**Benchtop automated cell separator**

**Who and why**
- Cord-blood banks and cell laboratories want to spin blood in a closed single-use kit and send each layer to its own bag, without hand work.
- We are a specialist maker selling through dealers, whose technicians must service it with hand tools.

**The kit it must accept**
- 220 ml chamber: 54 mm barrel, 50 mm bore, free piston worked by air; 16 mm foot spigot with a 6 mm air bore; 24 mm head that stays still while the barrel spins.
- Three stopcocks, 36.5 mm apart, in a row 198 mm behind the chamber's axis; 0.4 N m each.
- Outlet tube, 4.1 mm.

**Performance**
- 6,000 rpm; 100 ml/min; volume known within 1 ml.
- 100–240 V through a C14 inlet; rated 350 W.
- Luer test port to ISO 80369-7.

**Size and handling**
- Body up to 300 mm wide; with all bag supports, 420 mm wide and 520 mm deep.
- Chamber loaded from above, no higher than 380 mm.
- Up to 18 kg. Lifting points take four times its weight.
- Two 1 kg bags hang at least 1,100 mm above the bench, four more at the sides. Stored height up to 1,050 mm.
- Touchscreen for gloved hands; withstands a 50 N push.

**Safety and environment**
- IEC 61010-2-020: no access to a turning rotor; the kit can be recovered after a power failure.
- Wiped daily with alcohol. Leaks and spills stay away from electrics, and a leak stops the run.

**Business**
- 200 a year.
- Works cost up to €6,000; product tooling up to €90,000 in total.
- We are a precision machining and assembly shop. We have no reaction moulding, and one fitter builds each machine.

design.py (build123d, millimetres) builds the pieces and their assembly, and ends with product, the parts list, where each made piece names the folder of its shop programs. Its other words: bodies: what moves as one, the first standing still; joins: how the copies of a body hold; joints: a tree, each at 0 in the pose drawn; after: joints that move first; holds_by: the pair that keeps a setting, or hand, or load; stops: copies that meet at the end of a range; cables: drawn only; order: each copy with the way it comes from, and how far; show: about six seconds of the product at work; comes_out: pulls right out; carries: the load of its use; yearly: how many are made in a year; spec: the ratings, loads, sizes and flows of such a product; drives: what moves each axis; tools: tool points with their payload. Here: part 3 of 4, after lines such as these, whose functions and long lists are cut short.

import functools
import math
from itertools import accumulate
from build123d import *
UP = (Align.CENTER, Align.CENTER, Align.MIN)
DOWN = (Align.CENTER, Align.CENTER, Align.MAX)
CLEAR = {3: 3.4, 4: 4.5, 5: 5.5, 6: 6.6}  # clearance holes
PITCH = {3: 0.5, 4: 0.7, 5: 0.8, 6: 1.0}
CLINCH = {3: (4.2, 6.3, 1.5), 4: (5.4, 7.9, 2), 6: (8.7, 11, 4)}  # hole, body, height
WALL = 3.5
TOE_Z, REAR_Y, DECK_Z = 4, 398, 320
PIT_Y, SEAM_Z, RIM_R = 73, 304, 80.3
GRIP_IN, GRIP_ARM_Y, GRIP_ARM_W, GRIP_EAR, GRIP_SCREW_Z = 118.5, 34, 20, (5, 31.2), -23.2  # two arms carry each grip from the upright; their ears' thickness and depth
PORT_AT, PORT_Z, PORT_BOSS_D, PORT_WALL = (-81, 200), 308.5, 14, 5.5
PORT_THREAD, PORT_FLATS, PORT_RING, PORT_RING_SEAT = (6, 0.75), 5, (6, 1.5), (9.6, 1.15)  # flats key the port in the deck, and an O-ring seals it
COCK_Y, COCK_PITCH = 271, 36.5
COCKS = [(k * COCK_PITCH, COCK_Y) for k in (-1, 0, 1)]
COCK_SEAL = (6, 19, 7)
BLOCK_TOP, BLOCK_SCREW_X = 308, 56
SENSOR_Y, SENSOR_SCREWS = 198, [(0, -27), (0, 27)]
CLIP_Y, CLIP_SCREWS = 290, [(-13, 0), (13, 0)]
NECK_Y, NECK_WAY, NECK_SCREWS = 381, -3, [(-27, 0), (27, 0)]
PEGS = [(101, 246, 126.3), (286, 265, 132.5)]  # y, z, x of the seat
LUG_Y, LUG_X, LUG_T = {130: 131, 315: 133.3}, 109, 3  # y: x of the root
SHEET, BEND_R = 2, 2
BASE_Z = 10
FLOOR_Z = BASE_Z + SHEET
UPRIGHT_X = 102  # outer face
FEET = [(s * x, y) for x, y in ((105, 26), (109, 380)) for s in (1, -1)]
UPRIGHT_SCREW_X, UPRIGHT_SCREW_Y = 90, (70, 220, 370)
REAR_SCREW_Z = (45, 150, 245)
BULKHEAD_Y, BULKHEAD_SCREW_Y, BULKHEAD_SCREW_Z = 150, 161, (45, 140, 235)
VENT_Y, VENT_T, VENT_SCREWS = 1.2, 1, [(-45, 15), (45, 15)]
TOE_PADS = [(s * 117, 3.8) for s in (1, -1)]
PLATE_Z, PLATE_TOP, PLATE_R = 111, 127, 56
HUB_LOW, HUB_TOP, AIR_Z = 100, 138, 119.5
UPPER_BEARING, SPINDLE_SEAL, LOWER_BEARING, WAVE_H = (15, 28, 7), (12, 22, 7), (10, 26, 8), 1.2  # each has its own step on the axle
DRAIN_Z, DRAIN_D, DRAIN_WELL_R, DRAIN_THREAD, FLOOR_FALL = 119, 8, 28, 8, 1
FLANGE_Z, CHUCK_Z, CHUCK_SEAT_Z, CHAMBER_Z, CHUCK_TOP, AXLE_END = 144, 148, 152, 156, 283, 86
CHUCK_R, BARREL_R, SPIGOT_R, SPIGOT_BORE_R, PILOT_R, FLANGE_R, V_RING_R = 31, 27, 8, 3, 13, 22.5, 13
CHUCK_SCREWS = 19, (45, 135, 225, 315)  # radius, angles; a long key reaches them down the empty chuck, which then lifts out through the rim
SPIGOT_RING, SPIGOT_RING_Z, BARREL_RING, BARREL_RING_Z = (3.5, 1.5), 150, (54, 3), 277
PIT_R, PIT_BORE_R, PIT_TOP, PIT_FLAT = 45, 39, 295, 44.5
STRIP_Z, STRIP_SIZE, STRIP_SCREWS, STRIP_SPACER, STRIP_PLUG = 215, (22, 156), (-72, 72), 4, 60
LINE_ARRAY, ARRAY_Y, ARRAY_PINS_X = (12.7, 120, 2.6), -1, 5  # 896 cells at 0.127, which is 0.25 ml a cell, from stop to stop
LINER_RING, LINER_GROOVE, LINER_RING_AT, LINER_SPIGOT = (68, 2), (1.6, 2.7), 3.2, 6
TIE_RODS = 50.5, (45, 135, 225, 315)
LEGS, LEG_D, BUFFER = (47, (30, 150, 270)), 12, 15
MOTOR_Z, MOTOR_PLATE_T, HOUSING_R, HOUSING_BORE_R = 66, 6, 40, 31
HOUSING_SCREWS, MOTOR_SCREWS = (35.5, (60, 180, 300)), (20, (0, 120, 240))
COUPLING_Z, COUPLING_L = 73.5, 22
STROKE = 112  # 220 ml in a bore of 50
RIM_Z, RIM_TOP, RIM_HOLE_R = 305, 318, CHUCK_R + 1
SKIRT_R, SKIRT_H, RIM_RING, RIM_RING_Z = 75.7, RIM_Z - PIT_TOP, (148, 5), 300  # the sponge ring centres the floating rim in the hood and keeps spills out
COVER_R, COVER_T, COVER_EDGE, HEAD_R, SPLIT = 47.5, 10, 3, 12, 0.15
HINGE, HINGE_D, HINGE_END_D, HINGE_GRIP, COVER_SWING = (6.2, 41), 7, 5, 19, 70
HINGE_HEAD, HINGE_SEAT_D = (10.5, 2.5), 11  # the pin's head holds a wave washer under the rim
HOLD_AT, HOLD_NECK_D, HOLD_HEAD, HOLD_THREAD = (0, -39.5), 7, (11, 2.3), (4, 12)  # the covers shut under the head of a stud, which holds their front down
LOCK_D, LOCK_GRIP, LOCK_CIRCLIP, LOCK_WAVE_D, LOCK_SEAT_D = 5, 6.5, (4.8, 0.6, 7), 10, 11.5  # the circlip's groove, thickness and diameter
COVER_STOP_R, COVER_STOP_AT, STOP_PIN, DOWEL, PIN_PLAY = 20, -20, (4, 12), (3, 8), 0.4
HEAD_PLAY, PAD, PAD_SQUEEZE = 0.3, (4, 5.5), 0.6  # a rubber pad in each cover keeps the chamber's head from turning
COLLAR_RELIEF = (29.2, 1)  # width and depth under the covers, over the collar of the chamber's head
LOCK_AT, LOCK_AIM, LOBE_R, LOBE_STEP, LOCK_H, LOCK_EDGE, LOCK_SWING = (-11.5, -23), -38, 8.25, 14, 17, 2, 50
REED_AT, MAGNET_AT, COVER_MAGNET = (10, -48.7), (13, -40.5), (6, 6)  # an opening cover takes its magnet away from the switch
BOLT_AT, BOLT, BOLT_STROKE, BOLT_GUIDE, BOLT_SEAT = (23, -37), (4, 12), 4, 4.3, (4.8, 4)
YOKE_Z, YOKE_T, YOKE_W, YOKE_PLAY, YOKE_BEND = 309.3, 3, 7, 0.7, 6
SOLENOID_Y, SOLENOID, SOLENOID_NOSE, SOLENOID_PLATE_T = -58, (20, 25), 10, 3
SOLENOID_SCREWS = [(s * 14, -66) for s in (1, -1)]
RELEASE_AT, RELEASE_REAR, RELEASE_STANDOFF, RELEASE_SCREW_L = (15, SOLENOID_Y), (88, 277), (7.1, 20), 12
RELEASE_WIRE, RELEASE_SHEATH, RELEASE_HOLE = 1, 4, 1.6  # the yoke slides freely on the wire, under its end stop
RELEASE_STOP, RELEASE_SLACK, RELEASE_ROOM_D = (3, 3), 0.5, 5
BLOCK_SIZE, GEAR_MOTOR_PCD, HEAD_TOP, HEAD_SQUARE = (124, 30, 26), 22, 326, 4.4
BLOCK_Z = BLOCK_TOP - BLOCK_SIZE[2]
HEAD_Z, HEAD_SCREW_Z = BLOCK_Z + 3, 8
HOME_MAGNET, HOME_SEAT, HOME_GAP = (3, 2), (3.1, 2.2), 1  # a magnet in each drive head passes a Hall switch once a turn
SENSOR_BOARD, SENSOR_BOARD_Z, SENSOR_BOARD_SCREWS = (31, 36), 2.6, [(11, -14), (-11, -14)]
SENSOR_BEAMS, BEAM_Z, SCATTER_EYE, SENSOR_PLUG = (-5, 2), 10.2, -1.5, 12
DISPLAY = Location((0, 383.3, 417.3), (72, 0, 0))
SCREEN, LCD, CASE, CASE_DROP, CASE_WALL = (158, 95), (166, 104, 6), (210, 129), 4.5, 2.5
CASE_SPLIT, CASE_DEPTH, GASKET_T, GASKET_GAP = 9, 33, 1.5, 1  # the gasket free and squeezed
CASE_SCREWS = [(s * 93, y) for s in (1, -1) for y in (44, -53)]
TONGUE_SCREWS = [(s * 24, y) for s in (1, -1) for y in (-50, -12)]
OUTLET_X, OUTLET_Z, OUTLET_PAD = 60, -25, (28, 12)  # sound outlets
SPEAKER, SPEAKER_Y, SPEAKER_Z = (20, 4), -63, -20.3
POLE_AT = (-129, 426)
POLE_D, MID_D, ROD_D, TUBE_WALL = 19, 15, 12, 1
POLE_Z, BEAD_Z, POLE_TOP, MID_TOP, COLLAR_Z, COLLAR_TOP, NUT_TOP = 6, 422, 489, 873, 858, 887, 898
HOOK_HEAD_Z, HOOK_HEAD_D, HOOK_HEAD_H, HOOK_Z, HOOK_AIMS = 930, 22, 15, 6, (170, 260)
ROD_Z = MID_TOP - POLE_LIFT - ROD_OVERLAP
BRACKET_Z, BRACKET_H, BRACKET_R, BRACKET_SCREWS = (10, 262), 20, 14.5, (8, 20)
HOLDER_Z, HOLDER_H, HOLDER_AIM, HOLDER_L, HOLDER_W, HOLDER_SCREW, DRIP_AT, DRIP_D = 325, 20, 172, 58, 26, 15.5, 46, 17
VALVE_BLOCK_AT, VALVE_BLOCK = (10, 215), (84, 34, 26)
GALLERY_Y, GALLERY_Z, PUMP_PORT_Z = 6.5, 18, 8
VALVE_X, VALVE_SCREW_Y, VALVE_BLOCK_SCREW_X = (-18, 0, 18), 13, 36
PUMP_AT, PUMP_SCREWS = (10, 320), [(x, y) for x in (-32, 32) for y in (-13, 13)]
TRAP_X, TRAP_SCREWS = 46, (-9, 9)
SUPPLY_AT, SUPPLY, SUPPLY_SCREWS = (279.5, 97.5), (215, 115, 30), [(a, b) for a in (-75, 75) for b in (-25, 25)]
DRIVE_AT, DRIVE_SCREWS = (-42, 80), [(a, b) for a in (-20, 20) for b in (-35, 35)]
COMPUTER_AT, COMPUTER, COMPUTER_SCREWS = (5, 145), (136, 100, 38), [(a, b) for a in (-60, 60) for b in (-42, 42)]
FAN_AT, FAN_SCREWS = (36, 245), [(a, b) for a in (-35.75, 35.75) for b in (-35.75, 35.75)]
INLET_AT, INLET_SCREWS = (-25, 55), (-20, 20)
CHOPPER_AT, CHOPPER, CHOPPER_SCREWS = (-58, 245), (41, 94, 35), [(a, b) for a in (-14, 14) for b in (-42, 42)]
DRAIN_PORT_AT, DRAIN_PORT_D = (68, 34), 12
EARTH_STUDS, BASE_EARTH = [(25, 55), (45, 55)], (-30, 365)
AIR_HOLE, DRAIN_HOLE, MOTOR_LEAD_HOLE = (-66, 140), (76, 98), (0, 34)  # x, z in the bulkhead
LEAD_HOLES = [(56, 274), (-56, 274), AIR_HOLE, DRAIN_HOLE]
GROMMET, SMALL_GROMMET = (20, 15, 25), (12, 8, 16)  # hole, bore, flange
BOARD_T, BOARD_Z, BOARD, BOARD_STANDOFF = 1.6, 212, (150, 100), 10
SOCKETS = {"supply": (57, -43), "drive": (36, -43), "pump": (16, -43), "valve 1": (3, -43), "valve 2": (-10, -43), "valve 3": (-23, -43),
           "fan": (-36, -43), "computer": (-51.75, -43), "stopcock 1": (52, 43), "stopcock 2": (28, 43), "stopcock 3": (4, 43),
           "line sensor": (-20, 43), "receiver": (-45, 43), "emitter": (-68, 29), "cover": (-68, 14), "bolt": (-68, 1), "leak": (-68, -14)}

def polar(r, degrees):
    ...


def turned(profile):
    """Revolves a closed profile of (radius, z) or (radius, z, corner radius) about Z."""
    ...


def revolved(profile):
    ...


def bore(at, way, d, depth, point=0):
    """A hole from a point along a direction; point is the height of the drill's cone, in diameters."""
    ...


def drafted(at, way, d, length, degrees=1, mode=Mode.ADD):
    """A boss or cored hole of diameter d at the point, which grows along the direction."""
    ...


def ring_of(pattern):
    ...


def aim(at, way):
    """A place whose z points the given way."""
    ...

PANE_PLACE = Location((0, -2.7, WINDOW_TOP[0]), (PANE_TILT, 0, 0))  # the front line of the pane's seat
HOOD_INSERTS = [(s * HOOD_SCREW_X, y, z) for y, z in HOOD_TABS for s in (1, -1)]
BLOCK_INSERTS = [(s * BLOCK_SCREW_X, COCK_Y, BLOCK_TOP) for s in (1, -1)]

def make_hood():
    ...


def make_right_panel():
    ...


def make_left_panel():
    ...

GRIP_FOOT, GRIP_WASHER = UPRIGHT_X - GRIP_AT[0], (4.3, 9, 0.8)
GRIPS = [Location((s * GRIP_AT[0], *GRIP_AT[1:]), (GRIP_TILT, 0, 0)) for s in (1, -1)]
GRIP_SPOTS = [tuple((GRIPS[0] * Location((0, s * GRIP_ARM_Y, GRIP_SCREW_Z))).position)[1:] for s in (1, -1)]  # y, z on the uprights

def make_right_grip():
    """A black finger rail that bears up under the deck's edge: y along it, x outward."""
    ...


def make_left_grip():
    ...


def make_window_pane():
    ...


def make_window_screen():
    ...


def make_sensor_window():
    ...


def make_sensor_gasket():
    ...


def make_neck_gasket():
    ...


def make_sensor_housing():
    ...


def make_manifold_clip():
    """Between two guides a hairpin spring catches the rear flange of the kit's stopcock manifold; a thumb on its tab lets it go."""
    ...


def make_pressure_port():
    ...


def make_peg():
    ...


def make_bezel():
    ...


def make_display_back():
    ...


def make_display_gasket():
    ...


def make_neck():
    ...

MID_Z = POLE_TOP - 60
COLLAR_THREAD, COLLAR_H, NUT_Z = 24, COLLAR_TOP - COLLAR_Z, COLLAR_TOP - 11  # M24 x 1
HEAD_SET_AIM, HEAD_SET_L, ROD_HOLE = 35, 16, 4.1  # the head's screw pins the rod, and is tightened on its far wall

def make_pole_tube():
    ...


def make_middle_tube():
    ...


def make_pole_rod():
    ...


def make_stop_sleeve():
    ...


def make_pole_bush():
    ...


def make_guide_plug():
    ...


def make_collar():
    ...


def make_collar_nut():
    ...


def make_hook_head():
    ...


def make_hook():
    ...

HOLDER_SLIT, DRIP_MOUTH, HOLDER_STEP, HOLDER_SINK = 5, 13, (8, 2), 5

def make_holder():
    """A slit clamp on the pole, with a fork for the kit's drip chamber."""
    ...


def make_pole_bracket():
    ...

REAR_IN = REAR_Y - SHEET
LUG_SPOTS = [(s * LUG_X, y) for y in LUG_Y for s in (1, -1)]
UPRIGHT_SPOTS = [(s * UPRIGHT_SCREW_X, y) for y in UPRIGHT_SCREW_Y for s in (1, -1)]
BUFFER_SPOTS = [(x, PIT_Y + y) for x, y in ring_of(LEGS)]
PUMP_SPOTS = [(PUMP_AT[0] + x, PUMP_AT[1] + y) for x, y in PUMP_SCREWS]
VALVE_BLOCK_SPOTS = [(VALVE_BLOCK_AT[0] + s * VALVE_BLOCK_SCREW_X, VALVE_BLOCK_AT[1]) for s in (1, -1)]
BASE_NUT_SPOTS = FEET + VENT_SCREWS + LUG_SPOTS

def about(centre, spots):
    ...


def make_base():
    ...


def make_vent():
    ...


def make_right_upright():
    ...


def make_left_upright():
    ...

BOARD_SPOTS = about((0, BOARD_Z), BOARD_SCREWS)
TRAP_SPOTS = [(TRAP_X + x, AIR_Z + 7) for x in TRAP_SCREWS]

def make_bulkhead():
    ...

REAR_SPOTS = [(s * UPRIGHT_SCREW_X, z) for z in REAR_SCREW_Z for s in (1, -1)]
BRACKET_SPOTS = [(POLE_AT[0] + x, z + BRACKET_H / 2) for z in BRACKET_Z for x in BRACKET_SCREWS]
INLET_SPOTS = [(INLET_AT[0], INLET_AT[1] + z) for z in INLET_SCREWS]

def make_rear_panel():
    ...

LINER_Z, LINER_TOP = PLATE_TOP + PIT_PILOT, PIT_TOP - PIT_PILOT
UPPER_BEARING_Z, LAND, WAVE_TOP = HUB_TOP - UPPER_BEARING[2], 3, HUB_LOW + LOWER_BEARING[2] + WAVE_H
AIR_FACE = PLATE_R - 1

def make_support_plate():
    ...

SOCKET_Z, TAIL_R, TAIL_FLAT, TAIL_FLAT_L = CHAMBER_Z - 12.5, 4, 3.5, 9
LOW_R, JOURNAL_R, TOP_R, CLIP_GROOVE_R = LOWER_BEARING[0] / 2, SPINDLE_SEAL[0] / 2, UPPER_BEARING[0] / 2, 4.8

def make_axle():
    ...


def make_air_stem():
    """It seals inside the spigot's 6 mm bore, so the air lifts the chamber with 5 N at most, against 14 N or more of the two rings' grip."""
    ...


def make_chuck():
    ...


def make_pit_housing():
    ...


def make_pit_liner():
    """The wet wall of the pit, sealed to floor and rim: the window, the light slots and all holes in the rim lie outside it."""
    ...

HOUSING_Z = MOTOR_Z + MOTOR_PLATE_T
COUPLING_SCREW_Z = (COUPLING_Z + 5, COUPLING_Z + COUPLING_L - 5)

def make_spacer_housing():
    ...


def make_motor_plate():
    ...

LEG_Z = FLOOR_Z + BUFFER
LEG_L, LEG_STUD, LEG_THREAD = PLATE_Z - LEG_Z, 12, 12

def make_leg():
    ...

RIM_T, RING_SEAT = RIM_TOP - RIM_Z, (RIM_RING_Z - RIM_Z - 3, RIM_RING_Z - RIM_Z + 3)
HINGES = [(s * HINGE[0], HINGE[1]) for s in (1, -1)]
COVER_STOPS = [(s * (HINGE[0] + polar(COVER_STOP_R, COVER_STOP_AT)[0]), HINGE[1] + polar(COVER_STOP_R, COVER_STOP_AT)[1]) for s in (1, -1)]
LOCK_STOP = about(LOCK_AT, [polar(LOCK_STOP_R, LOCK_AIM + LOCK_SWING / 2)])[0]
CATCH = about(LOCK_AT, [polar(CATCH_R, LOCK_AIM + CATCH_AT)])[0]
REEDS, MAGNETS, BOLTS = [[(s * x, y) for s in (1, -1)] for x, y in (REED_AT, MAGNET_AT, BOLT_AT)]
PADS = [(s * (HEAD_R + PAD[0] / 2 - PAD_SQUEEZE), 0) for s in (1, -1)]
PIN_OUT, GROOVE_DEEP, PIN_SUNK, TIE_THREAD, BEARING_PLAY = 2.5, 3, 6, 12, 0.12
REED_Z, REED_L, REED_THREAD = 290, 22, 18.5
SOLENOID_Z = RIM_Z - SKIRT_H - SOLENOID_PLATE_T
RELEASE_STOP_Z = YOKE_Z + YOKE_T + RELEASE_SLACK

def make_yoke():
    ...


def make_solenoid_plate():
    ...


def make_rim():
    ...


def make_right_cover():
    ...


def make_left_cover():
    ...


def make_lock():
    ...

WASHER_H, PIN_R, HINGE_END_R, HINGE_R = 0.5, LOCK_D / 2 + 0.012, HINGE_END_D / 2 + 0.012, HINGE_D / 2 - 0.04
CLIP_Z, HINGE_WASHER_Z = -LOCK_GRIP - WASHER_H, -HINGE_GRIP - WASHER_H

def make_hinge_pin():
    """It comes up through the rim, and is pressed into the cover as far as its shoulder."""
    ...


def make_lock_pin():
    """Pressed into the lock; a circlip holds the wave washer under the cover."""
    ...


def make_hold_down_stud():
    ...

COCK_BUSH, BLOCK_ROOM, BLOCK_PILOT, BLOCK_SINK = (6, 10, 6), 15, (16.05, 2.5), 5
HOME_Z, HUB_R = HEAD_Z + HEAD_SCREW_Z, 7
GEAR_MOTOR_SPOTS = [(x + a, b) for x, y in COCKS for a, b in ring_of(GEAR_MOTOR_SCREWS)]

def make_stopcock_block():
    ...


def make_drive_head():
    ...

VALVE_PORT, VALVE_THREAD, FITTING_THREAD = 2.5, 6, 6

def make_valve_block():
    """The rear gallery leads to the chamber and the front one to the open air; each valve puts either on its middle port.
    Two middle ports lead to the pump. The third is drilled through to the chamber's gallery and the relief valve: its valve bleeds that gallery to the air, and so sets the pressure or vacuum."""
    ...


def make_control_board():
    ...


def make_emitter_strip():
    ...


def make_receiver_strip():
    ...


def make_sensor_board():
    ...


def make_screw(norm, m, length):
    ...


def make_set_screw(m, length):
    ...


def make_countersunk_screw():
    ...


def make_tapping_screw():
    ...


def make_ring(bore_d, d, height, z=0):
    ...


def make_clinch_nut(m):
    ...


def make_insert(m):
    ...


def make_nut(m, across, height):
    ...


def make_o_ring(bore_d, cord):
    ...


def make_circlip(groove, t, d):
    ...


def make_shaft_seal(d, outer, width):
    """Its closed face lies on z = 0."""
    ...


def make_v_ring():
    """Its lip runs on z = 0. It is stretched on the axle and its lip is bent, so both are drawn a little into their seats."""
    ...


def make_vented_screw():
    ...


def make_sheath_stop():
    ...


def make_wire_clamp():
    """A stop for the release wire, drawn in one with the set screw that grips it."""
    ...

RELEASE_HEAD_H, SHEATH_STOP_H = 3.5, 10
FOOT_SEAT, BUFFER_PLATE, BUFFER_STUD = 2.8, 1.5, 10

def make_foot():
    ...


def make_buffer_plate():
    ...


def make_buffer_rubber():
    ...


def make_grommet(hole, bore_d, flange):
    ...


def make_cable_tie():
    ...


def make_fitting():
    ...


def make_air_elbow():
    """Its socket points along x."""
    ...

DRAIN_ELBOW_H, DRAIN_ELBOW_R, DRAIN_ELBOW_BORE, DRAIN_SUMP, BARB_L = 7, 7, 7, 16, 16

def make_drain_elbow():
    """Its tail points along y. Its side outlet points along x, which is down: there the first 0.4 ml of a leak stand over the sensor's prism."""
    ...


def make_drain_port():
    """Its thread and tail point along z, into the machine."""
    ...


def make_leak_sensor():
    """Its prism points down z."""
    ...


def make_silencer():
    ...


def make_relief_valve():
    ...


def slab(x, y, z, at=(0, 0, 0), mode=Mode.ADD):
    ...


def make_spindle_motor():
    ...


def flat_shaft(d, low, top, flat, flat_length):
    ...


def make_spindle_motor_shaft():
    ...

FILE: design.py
def make_coupling():
    with BuildPart() as coupling:
        turned([(TAIL_R, 0), (10, 0), (10, 8.5), (8.5, 8.5), (8.5, 13.5), (10, 13.5), (10, COUPLING_L), (TAIL_R, COUPLING_L)])
        for z in COUPLING_SCREW_Z:
            bore((0, 0, z - COUPLING_Z), (1, 0, 0), 4, 11)
    return coupling.part


def make_gear_motor():
    with BuildPart() as motor:
        turned([(3.1, 2), (8, 2), (8, 0), (13.6, 0), (14, -0.4), (14, -32.6), (13.6, -33), (13.85, -33.4), (13.85, -70), (12.5, -71), (12.5, -81), (0, -81), (0, -5), (3.1, -5)])
        slab(15, 5, 5, (0, -5.5, -85))  # six-way plug on the encoder
        for x, y in ring_of((GEAR_MOTOR_PCD / 2, (45, 135, 225, 315))):
            bore((x, y, 0), (0, 0, -1), 3, 5)
    return motor.part


def make_gear_motor_shaft():
    return flat_shaft(6, -5, 16, 2.5, 12)


BARREL_L, CONE_L, NECK_L = 125, 16, 12


def make_chamber_barrel():
    top = BARREL_L + CONE_L
    return revolved([(SPIGOT_BORE_R, -10.8), (SPIGOT_BORE_R + 0.5, -12), (SPIGOT_R - 0.6, -12), (SPIGOT_R, -11), (SPIGOT_R, 0), (BARREL_R - 1, 0), (BARREL_R, 1), (BARREL_R, BARREL_L + 1), (6, top + 2), (6, top + NECK_L + 6),
                     (2, top + NECK_L + 6), (2, top), (4, top), (25, BARREL_L), (25, 2), (SPIGOT_BORE_R, 2)])


def make_chamber_piston():
    low, top = 2 + STROKE, BARREL_L + CONE_L
    rings = [p for z in (low + 1.5, low + 7) for p in ((24.3, z), (24.96, z + 0.6), (24.96, z + 1.4), (24.3, z + 2))]
    return revolved([(22, low), (24.3, low), *rings, (24.3, BARREL_L + 0.5), (4, top), (0, top), (0, top - 3), (22, BARREL_L - 1)])


def make_chamber_head():
    low, collar = BARREL_L + CONE_L + NECK_L - 4, RIM_TOP - CHAMBER_Z
    return revolved([(6.1, low), (HEAD_R, low), (HEAD_R, collar - 2.5), (HEAD_R + 2, collar - 2.5), (HEAD_R + 2, collar - 0.1), (HEAD_R, collar - 0.1), (HEAD_R, collar + 6), (HEAD_R - 1, collar + 7),
                     (2, collar + 7), (2, low + 10), (6.1, low + 10)])


PLUNGER_Z, PLUNGER_TOP = -15, YOKE_Z - SOLENOID_Z


def make_bolt_solenoid():
    (d, length), nose, floor = SOLENOID, SOLENOID_NOSE / 2, PLUNGER_Z - BOLT_STROKE
    return revolved([(0, -length), (d / 2 - 0.5, -length), (d / 2, 0.5 - length), (d / 2, 0), (nose, 0), (nose, SOLENOID_PLATE_T), (3.05, SOLENOID_PLATE_T), (3.05, -3), (4.55, -3), (4.55, floor), (0, floor)])


def make_bolt_plunger():
    return revolved([(0, PLUNGER_Z), (4.5, PLUNGER_Z), (4.5, -3), (3, -3), (3, PLUNGER_TOP), (1.5, PLUNGER_TOP), (1.5, PLUNGER_TOP + YOKE_T), (0, PLUNGER_TOP + YOKE_T)])


def make_line_array():
    with BuildPart() as array:
        slab(*LINE_ARRAY[:2], 1)
        slab(6, LINE_ARRAY[1] - 2, LINE_ARRAY[2])  # the glass over its cells
    return array.part


def make_speaker():
    """Its rim lies on z = 0, its magnet above."""
    r, h = SPEAKER[0] / 2, SPEAKER[1]
    return revolved([(0, 0.9), (r - 2, 0.5), (r - 2, 0), (r, 0), (r, 1.8), (r - 3, 2.6), (5.5, 2.6), (5.5, h), (0, h)])


def make_chopper():
    width, length, height = CHOPPER
    with BuildPart() as chopper:
        slab(width, length, 4)
        slab(width - 4, length - 34, height - 4, (0, 5, 4))  # resistors
        slab(22, 9, 14, (0, 17 - length / 2, 4))  # terminals
        for x, y in CHOPPER_SCREWS:
            bore((x, y, 0), (0, 0, 1), 3, 4)
    return chopper.part


def make_solenoid_valve():
    with BuildPart() as valve:
        slab(15, 32, 12)
        slab(15, 18, 28, (0, 0, 12))  # coil
        slab(8, 6, 6, (0, 0, 40))  # plug
        for y in (-VALVE_SCREW_Y, VALVE_SCREW_Y):
            bore((0, y, 0), (0, 0, 1), 3.2, 12)
        for y in (-GALLERY_Y, 0, GALLERY_Y):
            bore((0, y, 0), (0, 0, 1), VALVE_PORT, 7)
    return valve.part


PUMP_HOSE_X, PUMP_HOSE_Z = (-34, -18), 58


def make_pump():
    with BuildPart() as pump:
        with Locations(PUMP_SCREWS):
            Cylinder(5.5, 9, align=UP)  # rubber feet
        slab(78, 38, 3, (0, 0, 9))
        slab(36, 36, 54, (-26, 0, 12))  # crankcase and head
        with Locations(aim((-8, 0, 30), (1, 0, 0))):
            Cylinder(17.5, 52, align=UP)  # motor
        for x in PUMP_HOSE_X:
            with Locations(aim((x, -18, PUMP_HOSE_Z), (0, -1, 0))):
                Cylinder(1.8, 10, align=UP)
            bore((x, -28, PUMP_HOSE_Z), (0, 1, 0), 2, 14)
        for x, y in PUMP_SCREWS:
            bore((x, y, 0), (0, 0, 1), 4, 7)
    return pump.part


def make_trap():
    with BuildPart() as trap:
        slab(30, 24, 22, (0, 12, -10))
        with Locations((0, 12, -10)):
            Cylinder(11, 42, align=DOWN)  # bowl
        fillet(trap.edges().sort_by(Axis.Z)[0], 6)
        for s in (1, -1):
            bore((s * 15, 12, 0), (-s, 0, 0), 5, 6)
        bore((-15, 12, 0), (1, 0, 0), 3, 30)
        for x in TRAP_SCREWS:
            bore((x, 0, 7), (0, 1, 0), 3, 7)
    return trap.part


def make_supply():
    length, width, height = SUPPLY
    with BuildPart() as supply:
        slab(length, width, height)
        slab(16, width - 4, height, (length / 2 - 8, 0, 8), Mode.SUBTRACT)
        slab(12, 86, 12, (length / 2 - 8, 0, 8))  # terminal strip
        with Locations((-10, 0, height)):
            with GridLocations(20, 26, 8, 4):
                Box(12, 16, 1.6, mode=Mode.SUBTRACT)  # vents
        for x, y in SUPPLY_SCREWS:
            bore((x, y, 0), (0, 0, 1), 4, 4)
    return supply.part


def make_spindle_drive():
    with BuildPart() as drive:
        slab(48, 78, 3)
        slab(46, 60, 13, (0, 0, 3))
        slab(30, 8, 11, (0, 34, 3))  # terminals
        slab(30, 8, 11, (0, -34, 3))
        for x, y in DRIVE_SCREWS:
            bore((x, y, 0), (0, 0, 1), 3, 3)
    return drive.part


def make_computer():
    length, width, height = COMPUTER
    with BuildPart() as computer:
        slab(length, width, height)
        with Locations((0, 0, height)):
            with GridLocations(10, 0, 13, 1):
                Box(6, width, 16, mode=Mode.SUBTRACT)  # fins
        for x, size in ((-36, (16, 14)), (-14, (16, 14))):
            slab(*size, 14, (x, 0, 0), Mode.SUBTRACT)  # Ethernet
        for x in (12, 34):
            for y in (-4.5, 4.5):
                slab(12.5, 5.2, 9, (x, y, 0), Mode.SUBTRACT)  # USB
        for x, y in COMPUTER_SCREWS:
            bore((x, y, 0), (0, 0, 1), 4, 8)
    return computer.part


def make_fan():
    with BuildPart() as blade:
        with Locations(Location((26.5, 0, 13.5), (38, 0, 0))):
            Box(20, 26, 1.2)
        with Locations((0, 0, 4)):
            Cylinder(37, 20, align=UP, mode=Mode.INTERSECT)
    with BuildPart() as fan:
        with BuildSketch(Plane.XY, Plane.XY.offset(21)):
            RectangleRounded(80, 80, 3.5)
        extrude(amount=4)
        Cylinder(39.8, 25, align=UP)
        Cylinder(38.2, 25, align=UP, mode=Mode.SUBTRACT)
        Cylinder(17.5, 24.5, align=UP)
        slab(78, 4, 3)
        slab(4, 78, 3)
        with PolarLocations(0, 7):
            add(blade.part)
        for x, y in FAN_SCREWS:
            bore((x, y, 0), (0, 0, 1), 4.3, 25)
    return fan.part


def make_mains_inlet():
    """IEC 60320 C14, with fuse drawer and rocker."""
    with BuildPart() as inlet:
        with BuildSketch():
            RectangleRounded(51.5, 31, 2)
            SlotOverall(50, 10, rotation=90)
        extrude(amount=3)
        with BuildSketch():
            RectangleRounded(47.1, 27.1, 2.3)
        extrude(amount=-24)
        with BuildSketch(Plane.XY.offset(3)):
            Polygon((-21.8, -12.3), (-10.2, -12.3), (-5.2, -7.3), (-5.2, 7.3), (-10.2, 12.3), (-21.8, 12.3), align=None)
        extrude(amount=-16.5, mode=Mode.SUBTRACT)
        for x, y in ((-15.5, -7), (-15.5, 7), (-11.5, 0)):
            slab(4, 2, 15, (x, y, -13.5))  # pins
            slab(4.8, 0.8, 8, (x, y, -32))  # tabs
        slab(7, 23, 0.8, (0.3, 0, 3))  # fuse drawer
        slab(12.6, 17.6, 3, (14, 0, 3))  # rocker
        for y in INLET_SCREWS:
            bore((0, y, 0), (0, 0, 1), CLEAR[3], 3)
            drafted((0, y, 3 - 1.86), (0, 0, 1), 3, 1.86, 45, Mode.SUBTRACT)
    return inlet.part


def make_touch_panel():
    with BuildPart() as panel:
        slab(*LCD, (0, 0, -LCD[2]))
        slab(90, 50, 4, (0, 5, -LCD[2] - 4))  # driver board
        slab(30, 6, 5, (0, -22, -LCD[2] - 5))  # socket
    return panel.part


def make_earth_tag():
    with BuildPart() as tag:
        Cylinder(4, 0.8, align=UP)
        slab(4, 14, 0.8, (0, -7, 0))
        bore((0, 0, 0), (0, 0, 1), 4.3, 0.8)
    return tag.part


def make_pin(d, length):
    return revolved([(0, 0), (d / 2 - 0.2, 0), (d / 2, 0.2), (d / 2, length - 0.2), (d / 2 - 0.2, length), (0, length)])


# ---------------------------------------------------------------- places

ABOVE, BELOW, FRONT, REAR, RIGHT, LEFT = (0, 0, 1), (0, 0, -1), (0, -1, 0), (0, 1, 0), (1, 0, 0), (-1, 0, 0)
SIDES = (1, -1)


def level(spots, z, way=ABOVE):
    return [aim((x, y, z), way) for x, y in spots]


def wall(spots, y, way):
    return [aim((x, y, z), way) for x, z in spots]


def pit(z, spot=(0, 0)):
    return Location((spot[0], PIT_Y + spot[1], z))


def in_pit(spots):
    return about((0, PIT_Y), spots)

def pole(z, turn=0):
    return Location((*POLE_AT, z), (0, 0, turn))


FLIP = Location((0, 0, 0), (180, 0, 0))
COVER_TOP = RIM_TOP + COVER_T
FACING_REAR = dict(x_dir=(-1, 0, 0), z_dir=REAR)
FACING_FRONT = dict(x_dir=(1, 0, 0), z_dir=FRONT)
BOARD_Y = BULKHEAD_Y - SHEET + BOARD_STANDOFF
STRIPS = [Location(Plane((s * (PIT_FLAT + STRIP_SPACER + BOARD_T), PIT_Y, STRIP_Z), x_dir=(0, -s, 0), z_dir=(-s, 0, 0))) for s in SIDES]
SENSOR, VALVES, HOLDER = Location((0, SENSOR_Y, DECK_Z)), Location((*VALVE_BLOCK_AT, FLOOR_Z)), pole(HOLDER_Z, HOLDER_AIM)
TRAP = Location((TRAP_X, BULKHEAD_Y, AIR_Z))
PIVOTS = [pit(RIM_TOP, spot) for spot in HINGES] + [pit(COVER_TOP, LOCK_AT)]
GRIP_SEATS = [aim((s * (UPRIGHT_X + GRIP_EAR[0]), y, z), (s, 0, 0)) for s in SIDES for y, z in GRIP_SPOTS]
PORT_SEAT, PORT_WASHER, PORT_SPRING = aim((*PORT_AT, PORT_Z - PORT_WALL), BELOW), (6.4, 12, 1.6), 0.5
DRAIN_PLACE = Location(Plane((AIR_FACE, PIT_Y, DRAIN_Z), x_dir=BELOW, z_dir=RIGHT))
RELEASE_Y = REAR_Y - RELEASE_STANDOFF[1]
SOLENOID_PLACE = pit(SOLENOID_Z, (0, SOLENOID_Y))
FITTINGS = [*[TRAP * aim((s * 15, 12, 0), (s, 0, 0)) for s in SIDES],
            *[VALVES * aim((s * VALVE_BLOCK[0] / 2, GALLERY_Y, GALLERY_Z), (s, 0, 0)) for s in SIDES],
            *[VALVES * aim((x, VALVE_BLOCK[1] / 2, PUMP_PORT_Z), REAR) for x in VALVE_X[:2]]]
UPRIGHT_NUTS = [place for s in SIDES for place in level([(s * UPRIGHT_SCREW_X, y) for y in UPRIGHT_SCREW_Y], FLOOR_Z + SHEET) + wall([(s * UPRIGHT_SCREW_X, z) for z in REAR_SCREW_Z], REAR_IN - SHEET, FRONT)]
BULKHEAD_NUTS = [aim((s * (UPRIGHT_X - 2 * SHEET), BULKHEAD_SCREW_Y, z), (-s, 0, 0)) for s in SIDES for z in BULKHEAD_SCREW_Z]
BULKHEAD_SCREWS = [aim((s * UPRIGHT_X, BULKHEAD_SCREW_Y, z), (s, 0, 0)) for s in SIDES for z in BULKHEAD_SCREW_Z]
DECK_SPOTS = about((0, SENSOR_Y), SENSOR_SCREWS) + about((0, CLIP_Y), CLIP_SCREWS)
NECK_SPOTS = about((0, NECK_Y), NECK_SCREWS)
TIE_ROD_L, TIE_ROD_TOP = 205, RIM_Z - SKIRT_H + TIE_THREAD
TAG_T, LOCK_WASHER = 0.8, (4.1, 7.6, 0.9)
EARTH_SEATS = [Location(Plane((x, REAR_IN, z), **FACING_FRONT)) for x, z in EARTH_STUDS] + [Location((*BASE_EARTH, FLOOR_Z), (0, 0, 90))]
EARTH_TAGS = [*EARTH_SEATS, EARTH_SEATS[2] * Location((0, 0, TAG_T), (0, 0, 180))]
EARTH_TOPS = [tag * Location((0, 0, TAG_T)) for tag in (*EARTH_TAGS[:2], EARTH_TAGS[3])]

if __name__ == "__main__":
    button, cap = functools.partial(make_screw, "ISO7380"), functools.partial(make_screw, "ISO4762")
    peg, leg, hook, bracket, hinge_pin, drive_head = make_peg(), make_leg(), make_hook(), make_pole_bracket(), make_hinge_pin(), make_drive_head()
    gear_motor, gear_shaft, valve, fitting, silencer, foot = make_gear_motor(), make_gear_motor_shaft(), make_solenoid_valve(), make_fitting(), make_silencer(), make_foot()
    assembly = Compound(children=[
        Location((0, 0, BASE_Z)) * make_base(),  # Base-1
        *[p * make_clinch_nut(4) for p in level(BASE_NUT_SPOTS, FLOOR_Z) + level(VALVE_BLOCK_SPOTS, BASE_Z, BELOW)],  # Base nut
        *[p * foot for p in level(FEET, BASE_Z)],  # Foot
        *[p * button(4, 8) for p in level(FEET, BASE_Z - FOOT_SEAT, BELOW)],  # Foot screw
        Location((0, VENT_Y, 0)) * make_vent(),  # Vent-1
        *[p * button(4, 8) for p in level(VENT_SCREWS, BASE_Z - VENT_T, BELOW)],  # Vent screw
        Location((UPRIGHT_X, 0, 0)) * make_right_upright(),  # Right upright-1
        Location((-UPRIGHT_X, 0, 0)) * make_left_upright(),  # Left upright-1
        *[p * make_clinch_nut(4) for p in UPRIGHT_NUTS],  # Upright nut
        *[aim((s * (UPRIGHT_X - SHEET), y, z), (-s, 0, 0)) * make_clinch_nut(6) for s in SIDES for y, z, x in PEGS],  # Peg nut
        *[aim((s * (UPRIGHT_X - SHEET), y, z), (-s, 0, 0)) * make_clinch_nut(4) for s in SIDES for y, z in GRIP_SPOTS],  # Grip nut
        *[p * button(4, 8) for p in level(UPRIGHT_SPOTS, BASE_Z, BELOW)],  # Upright screw
        Location((0, BULKHEAD_Y, 0)) * make_bulkhead(),  # Bulkhead-1
        *[p * make_clinch_nut(4) for p in BULKHEAD_NUTS],  # Bulkhead nut
        *[p * button(4, 8) for p in BULKHEAD_SCREWS],  # Bulkhead screw
        *[p * make_grommet(*GROMMET) for p in wall(LEAD_HOLES, BULKHEAD_Y, REAR)],  # Grommet
        wall([MOTOR_LEAD_HOLE], BULKHEAD_Y, REAR)[0] * make_grommet(*SMALL_GROMMET),  # Motor grommet-1
        wall([MOTOR_LEAD_HOLE], BULKHEAD_Y + 2, REAR)[0] * make_cable_tie(),  # Cable tie-1
        *[p * make_ring(3, CLINCH[3][0], BOARD_STANDOFF) for p in wall(BOARD_SPOTS, BULKHEAD_Y - SHEET, REAR)],  # Standoff
        Location(Plane((0, BOARD_Y, BOARD_Z), **FACING_REAR)) * make_control_board(),  # Control board-1
        *[p * button(3, 6) for p in wall(BOARD_SPOTS, BOARD_Y + BOARD_T, REAR)],  # Board screw
        Location(Plane((DRIVE_AT[0], BULKHEAD_Y, DRIVE_AT[1]), **FACING_REAR)) * make_spindle_drive(),  # Spindle drive-1
        *[p * button(3, 6) for p in wall(about(DRIVE_AT, DRIVE_SCREWS), BULKHEAD_Y - SHEET, FRONT)],  # Unit screw
        TRAP * make_trap(),  # Liquid trap-1
        *[p * button(3, 8) for p in wall(TRAP_SPOTS, BULKHEAD_Y - SHEET, FRONT)],  # Trap screw
        Location(Plane((SHEET - UPRIGHT_X, *SUPPLY_AT), x_dir=REAR, z_dir=RIGHT)) * make_supply(),  # Power supply-1
        *[aim((-UPRIGHT_X, y, z), LEFT) * button(4, 5) for y, z in about(SUPPLY_AT, SUPPLY_SCREWS)],  # Supply screw
        Location((*PUMP_AT, FLOOR_Z)) * make_pump(),  # Air pump-1
        *[p * button(4, 8) for p in level(PUMP_SPOTS, BASE_Z, BELOW)],  # Pump screw
        VALVES * make_valve_block(),  # Valve block-1
        *[p * cap(4, 30) for p in level(VALVE_BLOCK_SPOTS, FLOOR_Z + VALVE_BLOCK[2])],  # Valve block screw
        *[VALVES * Location((x, 0, VALVE_BLOCK[2])) * valve for x in VALVE_X[:2]],  # Solenoid valve
        VALVES * Location((VALVE_X[2], 0, VALVE_BLOCK[2])) * valve,  # Bleed valve-1
        *[VALVES * Location((x, s * VALVE_SCREW_Y, VALVE_BLOCK[2] + 12)) * cap(3, 16) for x in VALVE_X for s in SIDES],  # Valve screw
        *[p * fitting for p in FITTINGS],  # Air fitting
        *[VALVES * aim((s * VALVE_BLOCK[0] / 2, -GALLERY_Y, GALLERY_Z), (s, 0, 0)) * silencer for s in SIDES],  # Silencer
        VALVES * aim((VALVE_X[2], VALVE_BLOCK[1] / 2, PUMP_PORT_Z), REAR) * make_relief_valve(),  # Relief valve-1
        Location((0, REAR_Y, 0)) * make_rear_panel(),  # Rear panel-1
        *[p * button(4, 8) for p in wall(REAR_SPOTS, REAR_Y, REAR)],  # Rear screw
        Location(Plane((COMPUTER_AT[0], REAR_IN, COMPUTER_AT[1]), **FACING_FRONT)) * make_computer(),  # Computer-1
        *[p * button(4, 8) for p in wall(about(COMPUTER_AT, COMPUTER_SCREWS), REAR_Y, REAR)],  # Computer screw
        Location(Plane((FAN_AT[0], REAR_IN, FAN_AT[1]), **FACING_FRONT)) * make_fan(),  # Fan-1
        *[p * button(4, 12) for p in wall(about(FAN_AT, FAN_SCREWS), REAR_Y, REAR)],  # Fan screw
        *[p * make_nut(4, 7, 5) for p in wall(about(FAN_AT, FAN_SCREWS), REAR_IN - 4, FRONT)],  # Fan nut
        Location(Plane((INLET_AT[0], REAR_Y, INLET_AT[1]), **FACING_REAR)) * make_mains_inlet(),  # Mains inlet-1
        *[p * make_clinch_nut(3) for p in wall(INLET_SPOTS, REAR_IN, FRONT)],  # Inlet nut
        *[p * make_countersunk_screw() for p in wall(INLET_SPOTS, REAR_Y + 3, REAR)],  # Inlet screw
        Location(Plane((CHOPPER_AT[0], REAR_IN, CHOPPER_AT[1]), **FACING_FRONT)) * make_chopper(),  # Brake chopper-1
        *[p * button(3, 6) for p in wall(about(CHOPPER_AT, CHOPPER_SCREWS), REAR_Y, REAR)],  # Chopper screw
        wall([DRAIN_PORT_AT], REAR_Y, FRONT)[0] * make_drain_port(),  # Drain port-1
        wall([DRAIN_PORT_AT], REAR_IN, FRONT)[0] * make_nut(DRAIN_PORT_D, 18, 6),  # Drain port nut-1
        wall([RELEASE_REAR], REAR_Y, FRONT)[0] * make_ring(5, *RELEASE_STANDOFF),  # Release standoff-1
        wall([RELEASE_REAR], REAR_Y, REAR)[0] * make_vented_screw(),  # Release screw-1
        *[p * make_sheath_stop() for p in wall([RELEASE_REAR], RELEASE_Y, FRONT) + level(in_pit([RELEASE_AT]), SOLENOID_Z, BELOW)],  # Sheath stop
        wall([RELEASE_REAR], REAR_Y + RELEASE_HEAD_H, REAR)[0] * make_wire_clamp(),  # Wire clamp-1
        level(in_pit([RELEASE_AT]), RELEASE_STOP_Z)[0] * make_ring(RELEASE_WIRE, *RELEASE_STOP),  # Wire stop-1
        *[p * Location((0, 0, -SHEET)) * make_pin(4, 10) for p in EARTH_SEATS],  # Earth stud
        *[p * make_earth_tag() for p in EARTH_TAGS],  # Earth tag
        *[p * make_ring(*LOCK_WASHER) for p in EARTH_TOPS],  # Earth washer
        *[p * Location((0, 0, LOCK_WASHER[2])) * make_nut(4, 7, 3.2) for p in EARTH_TOPS],  # Earth nut

        pit(PLATE_Z) * make_support_plate(),  # Support plate-1
        *[pit(AIR_Z + s * (LAND + SPINDLE_SEAL[2])) * aim((0, 0, 0), (0, 0, -s)) * make_shaft_seal(*SPINDLE_SEAL) for s in SIDES],  # Spindle seal
        pit(UPPER_BEARING_Z) * make_ring(19.4, *UPPER_BEARING[1:]),  # Upper bearing outer ring-1
        pit(UPPER_BEARING_Z) * make_ring(UPPER_BEARING[0], 19.2, UPPER_BEARING[2]),  # Upper bearing inner ring-1
        pit(HUB_LOW) * make_ring(15.3, *LOWER_BEARING[1:]),  # Lower bearing outer ring-1
        pit(HUB_LOW) * make_ring(LOWER_BEARING[0], 15.1, LOWER_BEARING[2]),  # Lower bearing inner ring-1
        pit(WAVE_TOP - WAVE_H) * make_ring(21.5, 25.6, WAVE_H),  # Preload washer-1
        Location(Plane((0, PIT_Y + AIR_FACE, AIR_Z), x_dir=LEFT, z_dir=REAR)) * make_air_elbow(),  # Spindle air elbow-1
        DRAIN_PLACE * make_drain_elbow(),  # Drain elbow-1
        DRAIN_PLACE * aim((DRAIN_SUMP, 0, DRAIN_ELBOW_H), RIGHT) * make_leak_sensor(),  # Leak sensor-1
        pit(FLANGE_Z) * make_axle(),  # Axle-1
        pit(SOCKET_Z) * make_air_stem(),  # Air stem-1
        pit(HUB_TOP) * make_v_ring(),  # Bearing V-ring-1
        pit(HUB_LOW - 1.1) * make_circlip(2 * CLIP_GROOVE_R, 1, 13.2),  # Axle circlip-1
        pit(CHUCK_Z) * make_chuck(),  # Chuck-1
        *[p * cap(3, 8) for p in level(in_pit(ring_of(CHUCK_SCREWS)), CHUCK_SEAT_Z)],  # Chuck screw
        pit(SPIGOT_RING_Z) * make_o_ring(*SPIGOT_RING),  # Spigot ring-1
        pit(BARREL_RING_Z) * make_o_ring(BARREL_RING[0] - 0.4, BARREL_RING[1]),  # Barrel ring-1
        pit(COUPLING_Z) * make_coupling(),  # Coupling-1
        *[aim((TAIL_FLAT + 6, PIT_Y, z), RIGHT) * make_set_screw(4, 6) for z in COUPLING_SCREW_Z],  # Coupling screw
        pit(HOUSING_Z) * make_spacer_housing(),  # Spacer housing-1
        pit(MOTOR_Z) * make_motor_plate(),  # Motor plate-1
        pit(MOTOR_Z) * make_spindle_motor(),  # Spindle motor-1
        pit(MOTOR_Z) * make_spindle_motor_shaft(),  # Spindle motor shaft-1
        *[p * button(4, 12) for p in level(in_pit(ring_of(MOTOR_SCREWS)), HOUSING_Z + 2)],  # Motor screw
        *[p * cap(4, 55) for p in level(in_pit(ring_of(HOUSING_SCREWS)), MOTOR_Z, BELOW)],  # Housing screw
        *[p * leg for p in level(BUFFER_SPOTS, LEG_Z)],  # Leg
        *[p * make_buffer_plate() for p in level(BUFFER_SPOTS, FLOOR_Z)],  # Buffer foot
        *[p * make_buffer_rubber() for p in level(BUFFER_SPOTS, FLOOR_Z)],  # Buffer rubber
        *[p * make_buffer_plate() for p in level(BUFFER_SPOTS, LEG_Z, BELOW)],  # Buffer stud
        *[p * make_nut(4, 7, 5) for p in level(BUFFER_SPOTS, BASE_Z, BELOW)],  # Buffer nut
        pit(PLATE_TOP) * make_pit_housing(),  # Pit housing-1
        pit(LINER_Z) * make_pit_liner(),  # Pit liner-1
        *[pit(z) * make_o_ring(*LINER_RING) for z in (LINER_Z + LINER_RING_AT, LINER_TOP - LINER_RING_AT)],  # Liner ring
        STRIPS[0] * make_emitter_strip(),  # Emitter strip-1
        STRIPS[1] * make_receiver_strip(),  # Receiver strip-1
        STRIPS[1] * Location((0, ARRAY_Y, BOARD_T)) * make_line_array(),  # Line array-1
        *[p * Location((0, y, BOARD_T)) * make_ring(3.2, 6, STRIP_SPACER) for p in STRIPS for y in STRIP_SCREWS],  # Strip spacer
        *[p * Location((0, y, 0)) * FLIP * button(3, 10) for p in STRIPS for y in STRIP_SCREWS],  # Strip screw
        *[p * make_ring(0, 4, TIE_ROD_L, -TIE_ROD_L) for p in level(in_pit(ring_of(TIE_RODS)), TIE_ROD_TOP)],  # Tie rod
        *[p * make_nut(4, 7, 5) for p in level(in_pit(ring_of(TIE_RODS)), PLATE_Z, BELOW)],  # Tie nut
        pit(CHAMBER_Z) * make_chamber_barrel(),  # Chamber barrel-1
        pit(CHAMBER_Z) * make_chamber_piston(),  # Chamber piston-1
        pit(CHAMBER_Z) * make_chamber_head(),  # Chamber head-1
        pit(RIM_Z) * make_rim(),  # Pit rim-1
        pit(RIM_RING_Z) * make_o_ring(*RIM_RING),  # Rim ring-1
        *[pit(REED_Z, spot) * make_pin(5, REED_L) for spot in REEDS],  # Cover switch
        pit(SOLENOID_Z) * make_solenoid_plate(),  # Solenoid plate-1
        *[p * button(3, 10) for p in level(in_pit(SOLENOID_SCREWS), SOLENOID_Z, BELOW)],  # Solenoid screw
        SOLENOID_PLACE * make_bolt_solenoid(),  # Bolt solenoid-1
        SOLENOID_PLACE * make_bolt_plunger(),  # Bolt plunger-1
        pit(YOKE_Z) * make_yoke(),  # Bolt yoke-1
        *[pit(YOKE_Z, spot) * make_pin(*BOLT) for spot in BOLTS],  # Cover bolt
        pit(RIM_TOP) * make_right_cover(),  # Right cover-1
        pit(RIM_TOP) * make_left_cover(),  # Left cover-1
        *[pit(RIM_TOP + 0.2, spot) * make_pin(*COVER_MAGNET) for spot in MAGNETS],  # Cover magnet
        *[pit(RIM_TOP + COLLAR_RELIEF[1], spot) * make_pin(*PAD) for spot in PADS],  # Cover pad
        *[p * hinge_pin for p in PIVOTS[:2]],  # Hinge pin
        *[p * make_ring(HINGE_D + 0.3, HINGE_HEAD[0], WASHER_H, HINGE_WASHER_Z) for p in PIVOTS[:2]],  # Friction washer
        pit(RIM_TOP, HOLD_AT) * make_hold_down_stud(),  # Hold-down stud-1
        *[p * make_pin(*STOP_PIN) for p in level(in_pit(COVER_STOPS), RIM_TOP + PIN_OUT, BELOW)],  # Stop pin
        PIVOTS[2] * Location((0, 0, 0), (0, 0, LOCK_AIM)) * make_lock(),  # Cover lock-1
        PIVOTS[2] * make_lock_pin(),  # Lock pin-1
        PIVOTS[2] * make_ring(LOCK_D + 0.3, LOCK_WAVE_D, WASHER_H, CLIP_Z),  # Lock washer-1
        PIVOTS[2] * Location((0, 0, CLIP_Z)) * FLIP * make_circlip(*LOCK_CIRCLIP),  # Lock circlip-1
        pit(COVER_TOP + PIN_OUT, LOCK_STOP) * FLIP * make_pin(*DOWEL),  # Lock stop-1
        pit(COVER_TOP + PIN_OUT, CATCH) * FLIP * make_pin(*DOWEL),  # Catch pin-1

        Location() * make_hood(),  # Hood-1
        *[aim(at, BELOW) * make_insert(4) for at in HOOD_INSERTS + BLOCK_INSERTS],  # Hood insert
        *[aim((x, y, z - SHEET), BELOW) * button(4, 8) for x, y, z in HOOD_INSERTS],  # Hood screw
        *[p * make_ring(0, 8, TOE_Z, -TOE_Z) for p in level(TOE_PADS, TOE_Z)],  # Toe pad
        GRIPS[0] * make_right_grip(),  # Right handle grip-1
        GRIPS[1] * make_left_grip(),  # Left handle grip-1
        *[p * make_ring(*GRIP_WASHER) for p in GRIP_SEATS],  # Grip washer
        *[p * Location((0, 0, GRIP_WASHER[2])) * button(4, 10) for p in GRIP_SEATS],  # Grip screw
        PANE_PLACE * make_window_pane(),  # Window pane-1
        PANE_PLACE * make_window_screen(),  # Window screen-1
        Location() * make_right_panel(),  # Right side panel-1
        Location() * make_left_panel(),  # Left side panel-1
        *[aim((s * x, y, z), (s, 0, 0)) * peg for s in SIDES for y, z, x in PEGS],  # Bag peg
        *[p * button(4, 8) for p in level(LUG_SPOTS, BASE_Z - LUG_T - 0.08, BELOW)],  # Lug screw
        Location((0, COCK_Y, BLOCK_Z)) * make_stopcock_block(),  # Stopcock block-1
        *[aim((x, y, BLOCK_Z + 2), BELOW) * cap(4, 30) for x, y, z in BLOCK_INSERTS],  # Block screw
        *[p * make_ring(*COCK_BUSH) for p in level(COCKS, BLOCK_TOP - COCK_BUSH[2])],  # Stopcock bush
        *[p * make_shaft_seal(*COCK_SEAL) for p in level(COCKS, DECK_Z, BELOW)],  # Stopcock seal
        *[p * gear_motor for p in level(COCKS, BLOCK_Z)],  # Stopcock motor
        *[p * gear_shaft for p in level(COCKS, BLOCK_Z)],  # Stopcock motor shaft
        *[p * cap(3, 25) for p in level(about((0, COCK_Y), GEAR_MOTOR_SPOTS), BLOCK_TOP - BLOCK_SINK)],  # Gearbox screw
        *[p * drive_head for p in level(COCKS, HEAD_Z)],  # Drive head
        *[aim((x + 6.5, y, HEAD_Z + HEAD_SCREW_Z), RIGHT) * make_set_screw(3, 4) for x, y in COCKS],  # Drive head screw
        *[aim((x, y + HUB_R - HOME_SEAT[1], HOME_Z), REAR) * make_pin(*HOME_MAGNET) for x, y in COCKS],  # Home magnet
        *[aim((x, y + HUB_R + HOME_GAP, HOME_Z), REAR) * make_pin(5, REED_L) for x, y in COCKS],  # Home switch
        SENSOR * Location((0, 0, GASKET_GAP - GASKET_T)) * make_sensor_gasket(),  # Sensor gasket-1
        Location((0, NECK_Y, DECK_Z + GASKET_GAP - GASKET_T)) * make_neck_gasket(),  # Neck gasket-1
        Location((0, CLIP_Y, DECK_Z)) * make_manifold_clip(),  # Manifold clip-1
        SENSOR * make_sensor_housing(),  # Line sensor housing-1
        SENSOR * Location((0, SCATTER_EYE, 0)) * make_sensor_window(),  # Line sensor window-1
        SENSOR * Location((0, 0, SENSOR_BOARD_Z)) * make_sensor_board(),  # Line sensor board-1
        *[SENSOR * p * make_tapping_screw() for p in level(SENSOR_BOARD_SCREWS, SENSOR_BOARD_Z, BELOW)],  # Sensor board screw
        *[p * make_insert(3) for p in level(DECK_SPOTS, DECK_Z, BELOW)],  # Deck insert
        *[p * button(3, 8) for p in level(DECK_SPOTS, DECK_Z - WALL, BELOW)],  # Deck screw
        Location((*PORT_AT, PORT_Z)) * make_pressure_port(),  # Pressure port-1
        Location((*PORT_AT, PORT_Z - PORT_RING_SEAT[1] / 2)) * make_o_ring(*PORT_RING),  # Port ring-1
        PORT_SEAT * make_ring(*PORT_WASHER),  # Port washer-1
        PORT_SEAT * Location((0, 0, PORT_WASHER[2])) * make_ring(*PORT_WASHER[:2], PORT_SPRING),  # Port spring washer-1
        PORT_SEAT * Location((0, 0, PORT_WASHER[2] + PORT_SPRING)) * make_nut(PORT_THREAD[0], 10, 3),  # Port nut-1
        Location((0, NECK_Y, DECK_Z)) * make_neck(),  # Neck-1
        *[p * make_insert(4) for p in level(NECK_SPOTS, DECK_Z, BELOW)],  # Neck insert
        *[p * button(4, 10) for p in level(NECK_SPOTS, DECK_Z - WALL, BELOW)],  # Neck screw
        DISPLAY * make_display_back(),  # Display back-1
        *[DISPLAY * p * make_insert(3) for p in level(TONGUE_SCREWS, CASE_WALL - CASE_DEPTH, BELOW)],  # Tongue insert
        *[DISPLAY * p * button(3, 6) for p in level(TONGUE_SCREWS, -CASE_DEPTH, BELOW)],  # Tongue screw
        *[DISPLAY * aim((s * OUTLET_X, SPEAKER_Y, SPEAKER_Z), REAR) * make_speaker() for s in SIDES],  # Display speaker
        DISPLAY * make_bezel(),  # Bezel-1
        DISPLAY * Location((0, 0, -CASE_WALL - GASKET_T)) * make_display_gasket(),  # Display gasket-1
        DISPLAY * Location((0, 0, -CASE_WALL - GASKET_GAP)) * make_touch_panel(),  # Touch panel-1
        *[DISPLAY * p * make_insert(3) for p in level(CASE_SCREWS, -CASE_SPLIT, BELOW)],  # Bezel insert
        *[DISPLAY * p * button(3, 8) for p in level(CASE_SCREWS, -CASE_SPLIT - 4, BELOW)],  # Bezel screw

        *[pole(z) * bracket for z in BRACKET_Z],  # Pole bracket
        *[p * button(4, 8) for p in wall(BRACKET_SPOTS, REAR_IN, FRONT)],  # Bracket screw
        *[pole(z + BRACKET_H / 2) * aim((0, POLE_D / 2 + 5, 0), REAR) * make_set_screw(4, 5) for z in BRACKET_Z],  # Pole screw
        pole(POLE_Z) * make_pole_tube(),  # Pole tube-1
        pole(POLE_TOP) * make_pole_bush(),  # Pole bush-1
        pole(MID_Z) * make_middle_tube(),  # Middle tube-1
        pole(COLLAR_Z) * make_collar(),  # Collar-1
        pole(COLLAR_TOP - 0.7) * make_o_ring(11.5, 2.5),  # Grip ring-1
        pole(NUT_Z) * make_collar_nut(),  # Collar nut-1
        pole(ROD_Z, HEAD_SET_AIM) * make_pole_rod(),  # Pole rod-1
        pole(ROD_Z) * make_guide_plug(),  # Guide plug-1
        pole(ROD_Z) * make_stop_sleeve(),  # Stop sleeve-1
        pole(HOOK_HEAD_Z) * make_hook_head(),  # Hook head-1
        pole(HOOK_HEAD_Z + HOOK_Z, HEAD_SET_AIM) * aim((HEAD_SET_L + 0.24 + TUBE_WALL - ROD_D / 2, 0, 0), RIGHT) * make_set_screw(4, HEAD_SET_L),  # Head screw-1
        *[pole(HOOK_HEAD_Z + HOOK_Z, a) * Location((0, 0, 0), (90, 0, 0)) * hook for a in HOOK_AIMS],  # Hook

        HOLDER * make_holder(),  # Drip holder-1
        HOLDER * aim((HOLDER_SCREW, HOLDER_W / 2 - HOLDER_SINK, HOLDER_H / 2), REAR) * cap(4, 20),  # Holder screw-1
    ])


# ---------------------------------------------------------------- product

def made(folder, material, finish, **more):
    return {"folder": folder, "material": material, "finish": finish, **more}


def unit(name, material, finish, grams, **more):
    return {"bought": name, "material": material, "finish": finish, "grams": grams, **more}


def standard(name, *pieces):
    return {piece: {"bought": name} for piece in pieces}


def thread(m, at, way, length, male=False, pitch=None):
    return {"male": male, "d": m, "pitch": pitch or PITCH[m], "from": list(at), "to": [a + w * length for a, w in zip(at, way)]}


def threads(m, spots, z, way, length):
    return [thread(m, (x, y, z), way, length) for x, y in spots]


def each(piece, *numbers):
    """Copies by number; a single number n gives the first n."""
    return [f"{piece}-{k}" for k in (numbers if len(numbers) > 1 else range(1, numbers[0] + 1))]


def put(copies, way=None, travel=20):
    return {"put": [copies] if isinstance(copies, str) else copies, **({"from": list(way), "travel": travel} if way else {})}


def group(name, *steps):
    return {"group": name, "steps": list(steps)}


def pairs(copies, hosts, how):
    return [[a, b, how] for a, b in zip(copies, [hosts] * len(copies) if isinstance(hosts, str) else hosts)]


def lead(d, finish, *points):
    """A cable or hose through the points, running at each midway between its neighbours."""
    ways = [(Vector(b) - Vector(a)).normalized() for a, b in zip(points, points[1:])]
    ways = [ways[0], *[(a + b).normalized() for a, b in zip(ways, ways[1:])], ways[-1]]
    return {"d": d, "finish": finish, "through": [["frame", [round(v, 1) for v in p], [round(v, 3) for v in w]] for p, w in zip(points, ways)]}


def socket(name, out=0):
    x, y = SOCKETS[name]
    return -x, BOARD_Y + BOARD_T + 6 + out, BOARD_Z + y


def plug(name, out=9):
    return socket(name, out), socket(name)


M5_STUD = [thread(5, (0, 0, 0), BELOW, 4, male=True)]
ALUMINIUM, STAINLESS, STEEL, ACETAL, SKIN = "aluminium 6061-T6", "stainless steel 304", "steel DC01", "acetal (POM)", "ABS V0"
WHITE = "white paint"
SPINDLE_MOTOR = "flat brushless motor 60 mm, 24 V 100 W, 0.16 N m at 6000 rpm, 8000 rpm at most, with Hall sensors and tachometer encoder"
GEAR_MOTOR = "planetary gear motor 28 mm, 100:1, 24 V, 60 rpm, 0.6 N m, with two-channel encoder and suppressor"
BOLT_SOLENOID = "bistable locking solenoid 20 x 25, 24 V 12 W pulse, stroke 4, 4 N, with end position sensor switch, nose M10 x 1"
CHAMBER = "single-use separation chamber 220 ml: air cylinder of bore 50 with free piston and rotary seal, position read by an optical line array as linear encoder"
MOUNT = "rubber buffer mount 15 x 15 M4, two studs 10 mm"
LOCKED = ", nylon thread lock patch"
OUT, IN = [tuple(s * v for v in DISPLAY.z_axis.direction) for s in SIDES]
SEAT, UP_SCREEN = tuple(PANE_PLACE.y_axis.direction), tuple(DISPLAY.y_axis.direction)
ANGLED = [(*polar(1, a), 0) for a in (*HOOK_AIMS, HEAD_SET_AIM, HOLDER_AIM + 90)]

PIECES = {
    "Hood": made("hood", SKIN, WHITE), "Right side panel": made("right_side_panel", SKIN, WHITE), "Left side panel": made("left_side_panel", SKIN, WHITE),
    "Right handle grip": made("right_grip", "PA12", "black plastic"),
    "Window pane": made("window_pane", "PC", "clear"), "Window screen": made("window_screen", STEEL, "black paint"),
    "Vent": made("vent", STEEL, WHITE), "Rear panel": made("rear_panel", STEEL, WHITE),
    "Base": made("base", STEEL, "zinc steel"), "Bulkhead": made("bulkhead", STEEL, "zinc steel"),
    "Right upright": made("right_upright", STEEL, "zinc steel"), "Left upright": made("left_upright", STEEL, "zinc steel"),
    "Support plate": made("support_plate", ALUMINIUM, "anodised aluminium", threads=threads(6, ring_of(LEGS), 0, ABOVE, PLATE_TOP - PLATE_Z)),
    "Bolt yoke": made("bolt_yoke", STAINLESS, "stainless steel"), "Solenoid plate": made("solenoid_plate", STAINLESS, "stainless steel"),
    "Axle": made("axle", "stainless steel 420", "steel"), "Chuck": made("chuck", "aluminium 7075-T6", "black anodised aluminium"),
    "Pit housing": made("pit_housing", ALUMINIUM, "black anodised aluminium"), "Pit liner": made("pit_liner", "PC", "clear"),
    "Spacer housing": made("spacer_housing", ALUMINIUM, "aluminium"), "Motor plate": made("motor_plate", ALUMINIUM, "aluminium"),
    "Leg": made("leg", "free-cutting steel 11SMnPb30", "zinc steel", threads=[thread(6, (0, 0, LEG_L + 2), ABOVE, LEG_STUD - 2, male=True)]),
    "Pit rim": made("pit_rim", ACETAL, "#ecebe4 plastic", threads=threads(4, ring_of(TIE_RODS), -SKIRT_H, ABOVE, TIE_THREAD + 1.5) + threads(5, REEDS, -SKIRT_H, ABOVE, REED_THREAD)
                    + threads(HOLD_THREAD[0], [HOLD_AT], RIM_T, BELOW, HOLD_THREAD[1] + 1.5)),
    "Right cover": made("right_cover", ALUMINIUM, "#9c9a94 anodised aluminium"), "Left cover": made("left_cover", ALUMINIUM, "#9c9a94 anodised aluminium"),
    "Cover lock": made("cover_lock", "stainless steel 303", "chrome"),  # polished to that look and not plated
    "Hinge pin": made("hinge_pin", "stainless steel 303", "stainless steel"), "Lock pin": made("lock_pin", "stainless steel 303", "stainless steel"),
